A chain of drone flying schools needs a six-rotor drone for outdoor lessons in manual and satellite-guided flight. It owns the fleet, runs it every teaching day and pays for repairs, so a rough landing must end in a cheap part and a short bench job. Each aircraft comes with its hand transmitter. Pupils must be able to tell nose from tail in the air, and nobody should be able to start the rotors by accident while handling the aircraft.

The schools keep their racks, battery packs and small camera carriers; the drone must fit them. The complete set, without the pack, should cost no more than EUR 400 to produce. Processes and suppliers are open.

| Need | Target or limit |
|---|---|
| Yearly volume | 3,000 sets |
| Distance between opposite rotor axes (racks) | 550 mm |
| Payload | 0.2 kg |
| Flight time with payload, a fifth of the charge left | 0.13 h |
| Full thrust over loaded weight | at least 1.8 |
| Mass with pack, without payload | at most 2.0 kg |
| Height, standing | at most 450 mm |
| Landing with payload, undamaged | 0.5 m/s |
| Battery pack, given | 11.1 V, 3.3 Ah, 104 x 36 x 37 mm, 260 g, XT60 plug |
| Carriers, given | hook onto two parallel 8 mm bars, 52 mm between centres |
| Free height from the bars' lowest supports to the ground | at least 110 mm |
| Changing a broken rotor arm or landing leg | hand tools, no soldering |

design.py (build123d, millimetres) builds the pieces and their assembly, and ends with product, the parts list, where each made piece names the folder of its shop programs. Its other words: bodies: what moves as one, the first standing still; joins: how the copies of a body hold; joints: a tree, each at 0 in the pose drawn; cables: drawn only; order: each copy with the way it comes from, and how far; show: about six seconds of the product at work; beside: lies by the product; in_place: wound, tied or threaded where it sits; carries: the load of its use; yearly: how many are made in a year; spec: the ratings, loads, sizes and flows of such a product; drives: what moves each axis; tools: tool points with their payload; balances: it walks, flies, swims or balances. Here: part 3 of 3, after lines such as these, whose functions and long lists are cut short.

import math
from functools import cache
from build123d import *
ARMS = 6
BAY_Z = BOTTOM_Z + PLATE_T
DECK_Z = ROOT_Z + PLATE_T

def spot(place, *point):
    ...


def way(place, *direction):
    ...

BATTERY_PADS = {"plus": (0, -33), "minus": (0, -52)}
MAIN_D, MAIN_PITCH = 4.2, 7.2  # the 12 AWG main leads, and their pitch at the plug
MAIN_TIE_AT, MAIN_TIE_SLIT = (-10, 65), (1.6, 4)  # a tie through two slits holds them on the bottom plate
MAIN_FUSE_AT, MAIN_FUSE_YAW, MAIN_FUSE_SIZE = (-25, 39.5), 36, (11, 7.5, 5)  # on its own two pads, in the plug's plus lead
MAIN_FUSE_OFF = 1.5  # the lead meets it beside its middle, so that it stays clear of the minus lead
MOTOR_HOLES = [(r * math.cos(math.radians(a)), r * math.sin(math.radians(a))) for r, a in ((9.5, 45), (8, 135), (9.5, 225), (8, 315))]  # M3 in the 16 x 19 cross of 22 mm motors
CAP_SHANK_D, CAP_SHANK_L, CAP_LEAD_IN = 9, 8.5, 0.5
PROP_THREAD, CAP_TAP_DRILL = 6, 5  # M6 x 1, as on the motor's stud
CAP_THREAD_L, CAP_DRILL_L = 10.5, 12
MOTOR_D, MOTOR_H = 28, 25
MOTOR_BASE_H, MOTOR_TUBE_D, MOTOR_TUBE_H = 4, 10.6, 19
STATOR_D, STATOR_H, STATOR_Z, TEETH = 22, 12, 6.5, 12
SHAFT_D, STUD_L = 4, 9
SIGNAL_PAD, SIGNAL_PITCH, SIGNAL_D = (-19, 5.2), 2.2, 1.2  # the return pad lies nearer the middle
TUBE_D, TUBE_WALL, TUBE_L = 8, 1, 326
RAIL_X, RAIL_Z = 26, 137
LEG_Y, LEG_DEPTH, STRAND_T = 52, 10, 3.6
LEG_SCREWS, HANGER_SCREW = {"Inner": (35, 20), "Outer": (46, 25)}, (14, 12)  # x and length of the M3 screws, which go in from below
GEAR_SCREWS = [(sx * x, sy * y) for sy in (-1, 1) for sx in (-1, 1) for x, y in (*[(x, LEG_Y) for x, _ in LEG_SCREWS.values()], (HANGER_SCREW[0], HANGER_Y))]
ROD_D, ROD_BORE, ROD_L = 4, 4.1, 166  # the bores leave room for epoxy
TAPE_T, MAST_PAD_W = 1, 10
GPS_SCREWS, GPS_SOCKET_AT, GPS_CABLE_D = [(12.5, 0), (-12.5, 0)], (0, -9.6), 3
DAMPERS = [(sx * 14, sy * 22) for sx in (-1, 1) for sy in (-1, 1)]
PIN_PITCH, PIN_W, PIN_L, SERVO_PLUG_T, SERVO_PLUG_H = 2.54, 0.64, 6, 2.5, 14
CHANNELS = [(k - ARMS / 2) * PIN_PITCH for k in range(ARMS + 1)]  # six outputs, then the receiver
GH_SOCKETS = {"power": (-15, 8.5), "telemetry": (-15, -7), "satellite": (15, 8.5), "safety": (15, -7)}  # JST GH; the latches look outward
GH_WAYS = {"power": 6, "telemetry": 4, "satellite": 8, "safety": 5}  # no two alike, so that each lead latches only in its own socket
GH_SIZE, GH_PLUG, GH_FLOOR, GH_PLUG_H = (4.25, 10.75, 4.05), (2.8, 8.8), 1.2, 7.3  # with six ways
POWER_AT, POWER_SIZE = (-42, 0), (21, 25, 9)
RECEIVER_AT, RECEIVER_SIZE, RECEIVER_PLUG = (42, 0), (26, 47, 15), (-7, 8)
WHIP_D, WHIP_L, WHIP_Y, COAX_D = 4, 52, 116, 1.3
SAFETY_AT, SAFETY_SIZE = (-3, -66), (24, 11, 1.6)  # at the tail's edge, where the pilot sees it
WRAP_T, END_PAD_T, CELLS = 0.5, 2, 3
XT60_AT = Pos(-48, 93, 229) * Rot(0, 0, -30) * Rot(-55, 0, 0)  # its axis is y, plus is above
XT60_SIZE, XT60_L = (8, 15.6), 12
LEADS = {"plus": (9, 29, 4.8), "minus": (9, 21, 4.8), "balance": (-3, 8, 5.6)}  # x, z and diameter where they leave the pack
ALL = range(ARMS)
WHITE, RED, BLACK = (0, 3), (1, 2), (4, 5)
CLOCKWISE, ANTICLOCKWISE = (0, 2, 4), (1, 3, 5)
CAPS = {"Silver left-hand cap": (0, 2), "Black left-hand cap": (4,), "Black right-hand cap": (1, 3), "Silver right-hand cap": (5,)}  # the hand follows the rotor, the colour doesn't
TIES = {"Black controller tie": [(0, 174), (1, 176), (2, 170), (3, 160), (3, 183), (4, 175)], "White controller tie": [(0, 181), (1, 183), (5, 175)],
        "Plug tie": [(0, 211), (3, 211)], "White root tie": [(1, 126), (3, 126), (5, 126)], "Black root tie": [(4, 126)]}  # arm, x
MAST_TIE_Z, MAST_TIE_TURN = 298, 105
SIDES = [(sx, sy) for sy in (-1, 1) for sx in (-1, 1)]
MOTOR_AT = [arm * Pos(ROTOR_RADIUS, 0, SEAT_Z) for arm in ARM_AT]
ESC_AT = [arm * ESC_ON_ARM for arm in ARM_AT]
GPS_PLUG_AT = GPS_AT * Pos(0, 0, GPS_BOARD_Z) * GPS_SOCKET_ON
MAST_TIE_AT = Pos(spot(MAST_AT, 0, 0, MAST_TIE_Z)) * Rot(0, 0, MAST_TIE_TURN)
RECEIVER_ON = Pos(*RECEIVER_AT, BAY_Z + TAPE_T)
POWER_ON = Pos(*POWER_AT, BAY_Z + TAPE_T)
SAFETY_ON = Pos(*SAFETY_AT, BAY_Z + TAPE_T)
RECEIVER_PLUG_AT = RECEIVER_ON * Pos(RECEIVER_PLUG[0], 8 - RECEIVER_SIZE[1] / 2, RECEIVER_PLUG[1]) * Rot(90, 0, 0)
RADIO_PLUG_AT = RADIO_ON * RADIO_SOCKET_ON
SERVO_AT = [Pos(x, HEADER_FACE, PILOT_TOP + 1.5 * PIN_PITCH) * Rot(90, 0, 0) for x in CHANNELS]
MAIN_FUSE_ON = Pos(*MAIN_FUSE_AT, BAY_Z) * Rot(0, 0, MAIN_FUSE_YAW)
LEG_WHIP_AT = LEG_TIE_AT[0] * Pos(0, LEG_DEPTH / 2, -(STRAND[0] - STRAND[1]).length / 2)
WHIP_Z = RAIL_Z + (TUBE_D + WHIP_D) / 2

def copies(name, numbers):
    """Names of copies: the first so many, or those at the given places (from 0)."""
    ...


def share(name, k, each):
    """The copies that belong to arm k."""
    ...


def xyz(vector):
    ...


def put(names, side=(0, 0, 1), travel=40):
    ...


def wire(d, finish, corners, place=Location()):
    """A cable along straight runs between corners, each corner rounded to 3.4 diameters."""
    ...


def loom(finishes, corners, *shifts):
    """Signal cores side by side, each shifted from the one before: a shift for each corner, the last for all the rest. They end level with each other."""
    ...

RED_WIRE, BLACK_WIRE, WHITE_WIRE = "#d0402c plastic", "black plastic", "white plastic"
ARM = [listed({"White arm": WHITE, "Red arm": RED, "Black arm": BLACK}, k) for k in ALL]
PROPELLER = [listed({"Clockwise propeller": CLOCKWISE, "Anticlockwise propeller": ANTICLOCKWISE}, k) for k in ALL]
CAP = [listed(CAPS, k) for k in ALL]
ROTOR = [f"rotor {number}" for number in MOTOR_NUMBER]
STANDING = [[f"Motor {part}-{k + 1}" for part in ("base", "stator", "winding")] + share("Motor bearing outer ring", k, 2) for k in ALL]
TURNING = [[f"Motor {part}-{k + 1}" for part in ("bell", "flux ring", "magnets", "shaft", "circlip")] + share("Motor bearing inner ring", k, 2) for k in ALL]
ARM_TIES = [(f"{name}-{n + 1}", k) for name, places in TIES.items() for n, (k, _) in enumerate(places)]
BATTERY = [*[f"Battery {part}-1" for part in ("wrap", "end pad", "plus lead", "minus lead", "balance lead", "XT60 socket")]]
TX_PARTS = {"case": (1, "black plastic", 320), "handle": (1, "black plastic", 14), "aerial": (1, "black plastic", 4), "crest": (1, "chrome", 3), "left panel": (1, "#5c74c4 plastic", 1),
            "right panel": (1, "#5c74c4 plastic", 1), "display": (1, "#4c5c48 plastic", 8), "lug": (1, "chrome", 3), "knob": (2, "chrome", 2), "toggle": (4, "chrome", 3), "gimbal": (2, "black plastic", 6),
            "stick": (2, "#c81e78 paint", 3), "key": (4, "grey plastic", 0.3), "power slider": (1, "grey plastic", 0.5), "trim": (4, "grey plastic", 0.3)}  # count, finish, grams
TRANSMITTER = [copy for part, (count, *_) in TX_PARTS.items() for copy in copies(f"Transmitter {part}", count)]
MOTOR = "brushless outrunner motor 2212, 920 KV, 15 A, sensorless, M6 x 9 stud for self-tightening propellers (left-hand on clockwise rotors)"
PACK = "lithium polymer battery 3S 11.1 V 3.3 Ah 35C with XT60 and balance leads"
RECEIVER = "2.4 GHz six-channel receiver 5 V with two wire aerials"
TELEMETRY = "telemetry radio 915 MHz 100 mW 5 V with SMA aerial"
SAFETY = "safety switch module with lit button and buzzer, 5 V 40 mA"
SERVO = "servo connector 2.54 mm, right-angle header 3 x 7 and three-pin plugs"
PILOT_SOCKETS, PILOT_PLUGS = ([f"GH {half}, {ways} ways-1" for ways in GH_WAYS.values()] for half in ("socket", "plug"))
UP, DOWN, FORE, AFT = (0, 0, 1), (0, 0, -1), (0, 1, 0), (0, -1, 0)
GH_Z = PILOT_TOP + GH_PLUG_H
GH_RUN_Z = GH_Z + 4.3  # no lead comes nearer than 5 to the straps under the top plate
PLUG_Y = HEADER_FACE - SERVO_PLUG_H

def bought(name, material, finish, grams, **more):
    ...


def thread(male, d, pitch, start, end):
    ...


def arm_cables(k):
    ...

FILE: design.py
def bay_cables():
    (px, py), half, z = POWER_AT, POWER_SIZE[1] / 2, BAY_Z + TAPE_T + POWER_SIZE[2] / 2
    (tie_x, tie_y), floor = MAIN_TIE_AT, BAY_Z + MAIN_D / 2
    for side, pole, finish in ((1, "plus", RED_WIRE), (-1, "minus", BLACK_WIRE)):
        x, (pad_x, pad_y), off, lane = px + side * MAIN_PITCH / 2, BATTERY_PADS[pole], side * MAIN_PITCH / 2, tie_x + side * MAIN_D / 2
        run = [spot(XT60_AT, 0, 2 * XT60_L - 2, off), spot(XT60_AT, 0, 2 * XT60_L + 10, off), (lane - 2 + side, 95 + side, floor + 0.6), (lane, tie_y + 9, floor), (lane, tie_y - 10 - side, floor)]
        if pole == "plus":  # parted by the main fuse
            before, after = (spot(MAIN_FUSE_ON, tip * MAIN_FUSE_SIZE[0] / 2, MAIN_FUSE_OFF, MAIN_D / 2) for tip in (1, -1))
            yield wire(MAIN_D, finish, [*run, before])
            run = [after, (x, 34 - 2.5 * side, floor), (x, py + half + 5.5, z)]
        else:
            run.append((x, 34 - 2.5 * side, z))
        yield wire(MAIN_D, finish, [*run, (x, py + half, z)])
        yield wire(MAIN_D, finish, [(x, py - half, z), (x, -29 + side * 4, z), (-23, pad_y, z), (-11, pad_y, z - 0.8), (pad_x - 3, pad_y, floor), (pad_x + 3, pad_y, floor)])
    power, telemetry, satellite, safety = GH_SOCKETS.values()
    cores = (RED_WIRE, WHITE_WIRE, WHITE_WIRE, BLACK_WIRE)
    yield from loom(cores, [spot(POWER_ON, 0, power[1], POWER_SIZE[2]), (px, power[1], GH_RUN_Z), (*power, GH_RUN_Z), (*power, GH_Z)], (0, 1.3, 0))
    start = spot(RADIO_PLUG_AT, 0, 0, GH_PLUG_H)
    yield from loom(cores, [start, start + Vector(0, -8, 0), (-45, -29, start.Z), (-45, -29, GH_RUN_Z), (-26, telemetry[1], GH_RUN_Z), (*telemetry, GH_RUN_Z), (*telemetry, GH_Z)], *[(1.2, 1.2, 0)] * 3, (-0.9, 1.2, 0))
    start = spot(SAFETY_ON, SAFETY_SIZE[0] / 2, 0, 1)
    yield from loom(cores, [start, (25.5, start.Y, 162.5), (25.5, safety[1], 162.5), (25.5, safety[1], GH_RUN_Z), (*safety, GH_RUN_Z), (*safety, GH_Z)], (-0.9, 1.2, 0))
    start = spot(RECEIVER_PLUG_AT, 0, 0, SERVO_PLUG_H)
    for n, finish in zip((-1, 0, 1), (BLACK_WIRE, RED_WIRE, WHITE_WIRE)):
        end, pin = start + Vector(0, 0, n * PIN_PITCH), spot(SERVO_AT[-1], 0, n * PIN_PITCH, SERVO_PLUG_H)
        yield wire(SIGNAL_D, finish, [end, (end.X, PLUG_Y - 4.5, end.Z), (24, PLUG_Y - 4.5, end.Z + 1), (pin.X, PLUG_Y - 4.5, pin.Z), pin])
    aft, fore = (spot(RECEIVER_ON, 6, sy * RECEIVER_SIZE[1] / 2, 10) for sy in (-1, 1))
    yield wire(COAX_D, "light grey plastic", [aft, aft + Vector(0, -14, 0), (19, -79, aft.Z), (RAIL_X - 4, -80, WHIP_Z), (RAIL_X, -85.5, WHIP_Z), (RAIL_X, WHIP_L / 2 - WHIP_Y, WHIP_Z)])
    yield wire(COAX_D, "light grey plastic", [fore, fore + Vector(0, 8, 0), (78, 46, fore.Z - 3), (86, LEG_Y + 7, 128), spot(LEG_WHIP_AT, 0, 0, WHIP_L / 2 + 6), spot(LEG_WHIP_AT, 0, 0, WHIP_L / 2)])
    beside = lambda z: spot(MAST_TIE_AT, 0, (ROD_D + GPS_CABLE_D) / 2, z - MAST_TIE_Z)
    sheath_end = (26, satellite[1], GH_RUN_Z)
    yield wire(GPS_CABLE_D, BLACK_WIRE, [spot(GPS_PLUG_AT, 0, 0, GH_PLUG_H), spot(GPS_PLUG_AT, 0, 0, 18), (33, 59, 360), (30.5, 62.5, 349), beside(315), beside(265), (29.5, 62, 232),
                                         (25, 59, 212), (11, 54, 201), (11, 52, GH_RUN_Z), (38, 34, GH_RUN_Z), (38, satellite[1], GH_RUN_Z), sheath_end])
    yield from loom(cores, [sheath_end, (*satellite, GH_RUN_Z), (*satellite, GH_Z)], (0, 1.2, 0))


def arm_steps(k):
    n, normal = k + 1, way(ESC_AT[k], 0, 0, 1)
    controller = [{"put": [f"Speed controller board-{n}"]}, put([f"Input capacitor-{n}", *share("Bullet plug", k, 3)], normal, 15), put(f"Thermal pad-{n}", -normal, 10), put(f"Heat spreader-{n}", -normal, 10),
                  put(f"Controller saddle-{n}", normal, 10), {"put": [f"Controller sleeve-{n}"], "in_place": "shrunk"}]
    return [{"group": f"controller {n}", "steps": controller},
            {"group": f"arm {n}", "steps": [{"put": [ARM[k]]}, put(share("Top insert", k, 4), UP, 10), put(share("Post insert", k, 2), DOWN, 10), put(STANDING[k] + TURNING[k]),
                                           put(share("Motor screw, thread lock", k, 4), DOWN, 60), put(f"@controller {n}", -normal, 60), {"put": [tie for tie, arm in ARM_TIES if arm == k], "in_place": "tied"}]},
            put(f"@arm {n}", UP, 50), put(share("Bottom screw, thread lock", k, 2), DOWN, 15)]


def sided(name, places, axis, travel):
    """Steps for copies that come from both ends of an axis."""
    return [put([f"{name}-{n + 1}" for n, place in enumerate(places) if place[axis] == side], (side * (1 - axis), side * axis, 0), travel) for side in (-1, 1)]


product = {
    "name": "Six-rotor hexacopter drone",
    "yearly": 3000,
    "pieces": {
        "Bottom plate": {"folder": "bottom_plate", "material": "FR4", "finish": "#1c1d20 paint"},
        "Top plate": {"folder": "top_plate", "material": "FR4", "finish": "#1c1d20 paint"},
        **{f"{name} arm": {"folder": "arm", "material": "PA6-GF30", "finish": finish} for name, finish in (("White", "white plastic"), ("Red", "#b03a30 plastic"), ("Black", "black plastic"))},
        "Clockwise propeller": {"folder": "propeller_cw", "material": "PA6-GF30", "finish": "white plastic"},
        "Anticlockwise propeller": {"folder": "propeller_ccw", "material": "PA6-GF30", "finish": "white plastic"},
        # Threads are listed by their pitch alone: those of the left-hand caps and of their motors' studs are left-handed
        **{name: {"folder": "hub_cap_left" if "left" in name else "hub_cap_right", "material": "aluminium 6061-T6", "finish": "black anodised" if "Black" in name else "polished aluminium",
                  "threads": [thread(False, PROP_THREAD, 1, (0, 0, -CAP_SHANK_L), (0, 0, CAP_THREAD_L - CAP_SHANK_L))]} for name in CAPS},
        "Speed controller board": {"folder": "speed_controller", "material": "FR4", "finish": "#a02020 paint"},
        "Heat spreader": {"folder": "heat_spreader", "material": "aluminium 5052-H32", "finish": "aluminium"},
        "Leg": {"folder": "leg", "material": "ABS", "finish": "black plastic"},
        "Rail hanger": {"folder": "rail_hanger", "material": "ABS", "finish": "black plastic"},
        "Skid tube": {"folder": "tube", "material": "aluminium 6061-T6", "finish": "black anodised"},
        "Skid sleeve": {"folder": "skid_sleeve", "material": "foam", "finish": "black foam"},
        "Tube cap": {"folder": "tube_cap", "material": "TPE", "finish": "black rubber"},
        "Mast foot": {"folder": "mast_foot", "material": "aluminium 6061-T6", "finish": "black anodised"},
        "Mast socket": {"folder": "mast_socket", "material": "aluminium 6061-T6", "finish": "black anodised"},
        "Mast seat": {"folder": "mast_seat", "material": "aluminium 6061-T6", "finish": "black anodised"},
        "GPS tray": {"folder": "gps_tray", "material": "ASA", "finish": "black plastic"},
        "GPS lid": {"folder": "gps_lid", "material": "ASA", "finish": "black plastic"},
        "Autopilot base": {"folder": "autopilot_base", "material": "ABS", "finish": "black plastic"},
        "Autopilot lid": {"folder": "autopilot_lid", "material": "ABS", "finish": "black plastic"},
        "Autopilot board": {"folder": "autopilot_board", "material": "FR4", "finish": "#4a2a78 paint"},
        "Damping pad": {"folder": "damping_pad", "material": "foam", "finish": "dark grey foam"},
        "Top insert": {"bought": "INSERT M2.5x4"},
        "Post insert": {"bought": "INSERT M2.5x4"},
        "Gear nut": {"bought": "CLINCH M3"},  # in laminate it is the broaching kind, whose shank is knurled
        **{f"{name} screw, nylon patch": {"bought": f"ISO4762 M3x{length}", "finish": "blackened steel"}  # liquid thread lock would craze the ABS
           for name, (_, length) in (("Inner leg", LEG_SCREWS["Inner"]), ("Outer leg", LEG_SCREWS["Outer"]), ("Hanger", HANGER_SCREW))},
        **{f"{name}, thread lock": {"bought": size, "finish": "blackened steel"} for name, size in (
            ("Top screw", "ISO4762 M2.5x6"), ("Bottom screw", "ISO4762 M2.5x6"), ("Mast foot screw", "ISO4762 M2.5x8"), ("Motor screw", "ISO4762 M3x8"), ("Socket screw", "ISO10642 M3x8"))},
        "Mast dowel": {"bought": "ISO2338 2x6", "material": "stainless steel 304", "finish": "stainless steel"},
        **{name: {"bought": f"TAPPING {size}", "finish": "blackened steel"} for name, size in (("Skid clamp screw", "2.9x13"), ("Autopilot screw", "2.2x9.5"), ("GPS screw", "2.2x9.5"))},
        "Motor base": bought(MOTOR, "aluminium 7075", "#7a1a1e paint", 6.5, threads=[thread(False, 3, 0.5, (x, y, 0), (x, y, MOTOR_BASE_H)) for x, y in MOTOR_HOLES]),
        "Motor stator": bought(MOTOR, "silicon steel", "grey steel", 13.5),
        "Motor winding": bought(MOTOR, "copper", "copper", 9),
        "Motor bearing outer ring": bought(MOTOR, "bearing steel", "steel", 0.7),
        "Motor bearing inner ring": bought(MOTOR, "bearing steel", "steel", 0.3),
        "Motor shaft": bought(MOTOR, "hardened steel", "steel", 2.4),
        "Motor circlip": bought(MOTOR, "spring steel", "blackened steel", 0.1),
        "Motor flux ring": bought(MOTOR, "steel", "black paint", 9),
        "Motor magnets": bought(MOTOR, "neodymium", "nickel", 7),
        "Motor bell": bought(MOTOR, "aluminium 7075", "#8e1e22 paint", 3.8, threads=[thread(True, PROP_THREAD, 1, (0, 0, MOTOR_H), (0, 0, MOTOR_H + STUD_L))]),
        "Input capacitor": bought("electrolytic capacitor 470 uF 25 V low ESR, 8 x 11.5", "aluminium", "black plastic", 1),
        "Bullet plug": bought("3.5 mm bullet plug pair 40 A, sleeved", "brass", "#1c2a78 plastic", 1.6),
        "Thermal pad": bought("thermal pad 0.5 mm, self-adhesive, insulating", "silicone", "light grey rubber", 1),
        "Controller saddle": bought("firm EPDM foam pad 32 x 20 x 5, self-adhesive", "foam", "black foam", 0.5),  # drawn as the sleeve squeezes it
        "Controller sleeve": bought("heat-shrink sleeve 36 mm flat x 71", "polyolefin", "#1e2630 plastic", 2, flexible=True),
        **{name: bought("cable tie 3.6 x 140, nylon, 180 N", "pa66", "white plastic" if "White" in name else "black plastic", 0.7, flexible=True) for name in TIES},
        **{name: bought("cable tie 2.5 x 100, nylon, 80 N", "pa66", "black plastic", 0.3, flexible=True) for name in ("Rail tie", "Leg tie", "Mast tie", "Main lead tie")},
        "Payload rail": bought("pultruded glass-fibre tube 8 x 6 x 326", "glass fibre", "black plastic", 13.6),  # no conductor, since an aerial lies on it
        "Grommet": bought("rubber grommet for a 12 mm hole, 12 x 7.5, 3 mm panel", "rubber", "black rubber", 1, flexible=True),
        "Mast rod": bought("carbon fibre rod 4 x 166", "carbon fibre", "black plastic", 3.2),
        "Mast pad": bought("double-sided foam tape 10 x 10 x 1", "foam", "black foam", 0.1),
        "Foam tape": bought("double-sided foam tape 18 x 24 x 1", "foam", "black foam", 0.3),
        "Safety switch tape": bought("double-sided foam tape 24 x 11 x 1", "foam", "black foam", 0.2),
        "Grip pad": bought("non-slip silicone battery pad 28 x 70 x 1, self-adhesive", "silicone", "black rubber", 2.3),
        "Safety switch board": bought(SAFETY, "FR4", "#4a2a78 paint", 2.5),
        "Safety switch button": bought(SAFETY, "PC", "#c0281e plastic", 0.1),
        "GPS module": bought("GNSS receiver module with patch aerial, compass and GH socket, 5 V 50 mA", "FR4 and ceramic", "#b8a888 plastic", 11),
        "Servo header": bought(SERVO, "nylon and brass", "black plastic", 2),
        "Servo plug": bought(SERVO, "nylon", "black plastic", 0.4),
        "Receiver plug": bought("three-pin servo plug 2.54 mm", "nylon", "black plastic", 0.4),
        **{f"GH {half}, {ways} ways": bought(f"JST GH connector 1.25 mm, {ways} ways", "nylon", finish, 0.2)
           for half, finish in (("socket", "#e8e0c8 plastic"), ("plug", "white plastic")) for ways in GH_WAYS.values()},
        **{name: bought("JST GH plug 1.25 mm, six ways", "nylon", "white plastic", 0.2) for name in ("GPS plug", "Radio plug")},
        "Power module": bought("power module 90 A with volt and current sensing, 5.3 V 2.25 A output", "FR4 in shrink sleeve", "#3a2a5a plastic", 17),
        "XT60 plug": bought("XT60 plug 60 A, keyed", "nylon and brass", "black plastic", 4),
        "Main fuse": bought("surface-mount fuse 100 A, for at least 32 V DC, able to break 1 kA", "ceramic", "white plastic", 2),
        "Radio receiver": bought(RECEIVER, "ABS", "black plastic", 14),
        "Receiver aerial": bought("2.4 GHz sleeve dipole aerial", "copper in shrink sleeve", "black rubber", 1),
        "Telemetry radio": bought(TELEMETRY, "aluminium", "#2c3038 paint", 14),
        "Telemetry aerial": bought(TELEMETRY, "TPE", "black plastic", 9),
        "Battery wrap": bought(PACK, "PVC", "black plastic", 8),
        "Battery cell": bought(PACK, "lithium polymer pouch", "aluminium", 78),
        "Battery end pad": bought(PACK, "glass-fibre board", "#a8bce8 plastic", 2),
        "Battery plus lead": bought(PACK, "copper in silicone", "#d0402c plastic", 4),
        "Battery minus lead": bought(PACK, "copper in silicone", "black plastic", 4),
        "Battery balance lead": bought(PACK, "copper in PVC", "white plastic", 3),
        "Battery XT60 socket": bought(PACK, "nylon and brass", "black plastic", 4),
        "Battery strap": bought("hook-and-loop battery strap 20 x 260", "nylon webbing", "black fabric", 4, flexible=True),
        **{f"Transmitter {part}": bought("2.4 GHz six-channel radio control transmitter, 4 AA cells", "ABS", finish, grams) for part, (_, finish, grams) in TX_PARTS.items()},
    },
    "bodies": {"frame": ["Bottom plate-1"], **{ROTOR[k]: [*TURNING[k], PROPELLER[k], CAP[k]] for k in ALL}},
    "joints": [{"name": ROTOR[k], "type": "hinge", "on": "frame", "moves": ROTOR[k], "at": xyz(spot(MOTOR_AT[k], 0, 0, STATOR_Z + STATOR_H / 2)), "axis": [0, 0, 1]} for k in ALL],
    # 0.0104 N m/A: 10 A lasting, 15 A at the peak; 8,000 rpm with the propeller on 11.1 V
    "drives": [{"joint": ROTOR[k], "by": [f"Motor stator-{k + 1}", f"Motor magnets-{k + 1}"], "rated": 0.1, "peak": 0.15, "speed": 48000, "brake": False} for k in ALL],

    "tools": [{"on": "Payload rail-1", "at": [-RAIL_X, 0, RAIL_Z], "payload_kg": 0.2}],
    "carries": [{"on": copies("Payload rail", 2), "newtons": 2}],
    "balances": True,
    "beside": TRANSMITTER,
    "joins": [
        *[[insert, ARM[k], "press"] for k in ALL for insert in share("Top insert", k, 4) + share("Post insert", k, 2)],  # pressed in hot, so that the nylon flows into their knurls
        *[[nut, "Bottom plate-1", "press"] for nut in copies("Gear nut", len(GEAR_SCREWS))],
        *[[CAP[k], PROPELLER[k], "press"] for k in ALL],
        *[[part, f"Speed controller board-{k + 1}", "solder"] for k in ALL for part in (f"Input capacitor-{k + 1}", *share("Bullet plug", k, 3))],
        *[[f"Thermal pad-{k + 1}", f"{part}-{k + 1}", "glue"] for k in ALL for part in ("Speed controller board", "Heat spreader")],  # pads and tapes stick by their own adhesive
        *[[f"Controller saddle-{k + 1}", f"Speed controller board-{k + 1}", "glue"] for k in ALL],
        *[[f"Controller sleeve-{k + 1}", f"Speed controller board-{k + 1}", "clamp"] for k in ALL],  # shrunk on with hot air
        *[[tie, ARM[k], "tie"] for tie, k in ARM_TIES],
        *[[tie, f"Controller sleeve-{k + 1}", "tie"] for tie, k in ARM_TIES if "controller" in tie],
        *[join for n, (sx, sy) in enumerate(SIDES) for join in (
            [f"Leg-{n + 1}", f"Skid tube-{1 + (sx > 0)}", "clamp"], [f"Grommet-{n + 1}", f"Rail hanger-{1 + (sy > 0)}", "snap"], [f"Grommet-{n + 1}", f"Payload rail-{1 + (sx > 0)}", "press"],
            [f"Skid sleeve-{n + 1}", f"Skid tube-{1 + (sx > 0)}", "press"], [f"Tube cap-{n + 1}", f"Skid tube-{1 + (sx > 0)}", "press"], [f"Tube cap-{n + 5}", f"Payload rail-{1 + (sx > 0)}", "press"])],
        *[[tie, part, "tie"] for name, parts in (("Rail tie", ("Payload rail-2", "Receiver aerial-1")), ("Leg tie", ("Leg-4", "Receiver aerial-2"))) for tie in copies(name, 2) for part in parts],
        ["Main lead tie-1", "Bottom plate-1", "tie"], ["Main fuse-1", "Bottom plate-1", "solder"], ["Mast dowel-1", "Mast foot-1", "press"], ["Mast socket-1", "Mast rod-1", "glue"],
        ["Mast seat-1", "Mast rod-1", "glue"], ["Mast pad-1", "Mast seat-1", "glue"], ["Mast pad-1", "GPS tray-1", "glue"], ["Mast tie-1", "Mast rod-1", "tie"],
        *[[pad, part, "glue"] for pad in copies("Damping pad", len(DAMPERS)) for part in ("Bottom plate-1", "Autopilot base-1")],
        ["Safety switch tape-1", "Bottom plate-1", "glue"], ["Safety switch tape-1", "Safety switch board-1", "glue"], ["Grip pad-1", "Top plate-1", "glue"],
        *[[part, "Autopilot board-1", "solder"] for part in ("Servo header-1", *PILOT_SOCKETS)],
        *[[f"Foam tape-{n + 1}", part, "glue"] for n, pair in enumerate((("Bottom plate-1", "Power module-1"), ("Bottom plate-1", "Radio receiver-1"), ("Top plate-1", "Telemetry radio-1"))) for part in pair],
        *[[f"Battery {lead} lead-1", f"Battery cell-{CELLS - n}", "solder"] for n, lead in enumerate(LEADS)],  # to the nearest cell; in the pack the three are in series
        *[[f"Battery {lead} lead-1", "Battery XT60 socket-1", "solder"] for lead in ("plus", "minus")],
        ["Receiver plug-1", "Radio receiver-1", "press"], ["XT60 plug-1", "Battery XT60 socket-1", "press"],  # held by their sprung contacts and pulled by hand
        ["GPS plug-1", "GPS module-1", "press"], ["Radio plug-1", "Telemetry radio-1", "press"],  # held by their latches
        *[[strap, part, "tie"] for strap in copies("Battery strap", 2) for part in ("Battery wrap-1", "Top plate-1")],  # closed by hook and loop
    ],
    # Supply rails
    #   11.1 V (12.6 V full), 20 A in hover, 60 A at full throttle: pack > XT60 > 12 AWG, tied to the bottom plate > 100 A fuse in the plus lead > power module > bottom plate > 16 AWG pairs > six 40 A speed controllers
    #     The propellers set the current. A full pack (20 milliohms with its leads) sags to 11.4 V and gives 62 A; 15 A a motor flows only for the tenth of a second in which a rotor speeds up
    #     Pack (115 A), fuse, power module and bottom plate bear all six peaks at once, 90 A, which in that time warm the XT60 by under 1 K. The autopilot reads the module's shunt and holds the lasting current to the plug's 60 A
    #   5.3 V, 2.25 A: power module > six-wire GH lead (with its volt and current signals) > autopilot > receiver, telemetry radio, GPS module and safety switch through their leads
    #   3.3 V: a regulator on the autopilot board and one on each speed controller
    # The controllers bear 40 A only in the propellers' air; a motor takes 15 A at most
    # The fuse blows only on a short. The pack has no protection chip, since it would drop the aircraft: the autopilot lands it at 10.5 V, the controllers cut off at 9 V,
    #   and it is charged off the aircraft, through its balance lead
    # Motors 1 to 6: each on its own controller through three 20 AWG phase wires and bullet plugs; the controller reads the rotor's place from the idle phase (no encoder, no brake)
    # Controllers: servo leads from the autopilot's six outputs, which its settings assign to the motors. Gyroscopes, accelerometers and barometer: on the autopilot board. GPS and compass: round lead down the mast
    # Receiver: servo lead to the autopilot, coaxial wires to its aerials on the right rail's tail end and the right front leg. Telemetry radio: GH lead through the top plate
    # Safety switch: GH lead to the autopilot, whose outputs stay dead until the button is held, and lock again when it disarms on the ground or is moved before arming; its lamp and buzzer tell armed, satellite lock and a low pack
    # The GH plugs at the autopilot can't be swapped: power has six ways, telemetry four, safety switch five and GPS eight
    # Stop: the transmitter disarms the motors, the controllers stop without a signal, and the XT60 plug cuts all power
    "cables": [*[cable for k in ALL for cable in arm_cables(k)], *bay_cables()],
    "order": [
        {"put": ["Bottom plate-1"]}, put(copies("Gear nut", len(GEAR_SCREWS)), UP, 10), put("Main fuse-1", UP, 10),
        *[step for k in ALL for step in arm_steps(k)],
        # Each grommet is pinched flat, pushed half through its ring and let spring open
        *[step for n in range(2) for step in ({"group": f"hanger {n + 1}", "steps": [{"put": [f"Rail hanger-{n + 1}"]}, put(share("Grommet", n, 2), FORE, 12)]}, put(f"@hanger {n + 1}", DOWN))],
        put(copies("Leg", 4), DOWN), put([screw for name in ("Inner leg", "Outer leg", "Hanger") for screw in copies(f"{name} screw, nylon patch", 4)], DOWN, 50),
        put(copies("Payload rail", 2) + copies("Skid tube", 2), FORE, TUBE_L), *sided("Skid clamp screw", SIDES, 0, 20),
        *sided("Skid sleeve", SIDES, 1, 70), *sided("Tube cap", SIDES * 2, 1, 20),
        {"group": "autopilot board", "steps": [{"put": ["Autopilot board-1"]}, put(["Servo header-1", *PILOT_SOCKETS], UP, 10)]},
        {"group": "autopilot", "steps": [{"put": ["Autopilot base-1"]}, put("@autopilot board", UP, 15), put("Autopilot lid-1", UP, 20), put(copies("Autopilot screw", 4), UP, 20),
                                         *[put(plug, AFT, 10) for plug in copies("Servo plug", len(CHANNELS))]]},
        put([*copies("Damping pad", len(DAMPERS)), "Foam tape-1", "Foam tape-2", "Safety switch tape-1"]), put(["Power module-1", "Radio receiver-1"]), {"put": ["Main lead tie-1"], "in_place": "tied"},
        put(["Safety switch board-1", "Safety switch button-1"]), put("Receiver plug-1", AFT, 12), put("@autopilot"), put(PILOT_PLUGS, UP, 20),
        put("Receiver aerial-1", (-1, 0, 0), 15), put("Receiver aerial-2", FORE, 15), {"put": copies("Rail tie", 2) + copies("Leg tie", 2), "in_place": "tied"},
        # The straps are laid through their slits first; the free plugs of the radio and GPS leads come up through the windows as the plate is lowered
        put("Top plate-1"), put(copies("Top screw, thread lock", 4 * (ARMS - 1)), UP, 15),
        # While the epoxy sets, a jig holds the foot by its holes and the seat by its flat
        {"group": "mast", "steps": [{"put": ["Mast foot-1"]}, put("Mast dowel-1", UP, 10), put("Mast socket-1", UP, 10), put("Socket screw, thread lock-1", DOWN, 15), put("Mast rod-1"), put("Mast seat-1", UP, 15)]},
        put("@mast"), put(copies("Mast foot screw, thread lock", 4), UP, 50),
        {"group": "satellite receiver", "steps": [{"put": ["GPS tray-1"]}, put("GPS module-1", UP, 15), put("GPS lid-1", UP, 15), put(copies("GPS screw", 2), DOWN, 15)]},
        put("Mast pad-1", UP, 10), put("@satellite receiver", UP, 15), put("GPS plug-1", DOWN, 10), {"put": ["Mast tie-1"], "in_place": "tied"},
        put(["Foam tape-3", "Grip pad-1"]), put(["Telemetry radio-1", "Telemetry aerial-1"]), put("Radio plug-1", AFT, 10),
        {"group": "cell stack", "steps": [{"put": ["Battery cell-1"]}, put("Battery cell-2", UP, 15), put("Battery cell-3", UP, 15)]},
        put(["@cell stack", *BATTERY], UP, 60), {"put": copies("Battery strap", 2), "in_place": "tied"}, put("XT60 plug-1", way(XT60_AT, 0, 1, 0), 12),
        # The propellers are spun on by hand, against the way their rotors turn
        *[step for k in ALL for step in ({"group": f"propeller {k + 1}", "steps": [{"put": [PROPELLER[k]]}, put(CAP[k], UP, 15)]}, put(f"@propeller {k + 1}", UP, 20))],
        put(TRANSMITTER, AFT, 120),
    ],
    "show": [{"move": {ROTOR[k]: (-1 if k in CLOCKWISE else 1) * (turn + yaw * (k in CLOCKWISE) + pitch * (k in BLACK)) for k in ALL}, "seconds": 1.5, "steady": True}
             for turn, yaw, pitch in ((360, 0, 0), (1440, 0, 0), (2340, 360, 0), (3420, 360, 360))],
    # Mass: an estimate for the aircraft, from its groups, with 37 g kept for a rain cover and varnish; the transmitter beside it is not counted
    "spec": {"grams": 1730, "volts": 11.1, "watts": 222, "run_hours": 0.13, "use": "outdoor", "rpm": 8000,
             "loads": [{"on": ARM[0], "newtons": 8.5, "way": [0, 0, 1], "at": xyz(MOTOR_AT[0].position)},  # a motor's greatest thrust
                       {"on": "Top plate-1", "newtons": 100, "way": [0, 0, -1], "at": [0, 0, DECK_Z]}]},  # the autopilot's landing at 0.5 m/s with payload, on gear that gives 13 N/mm
}
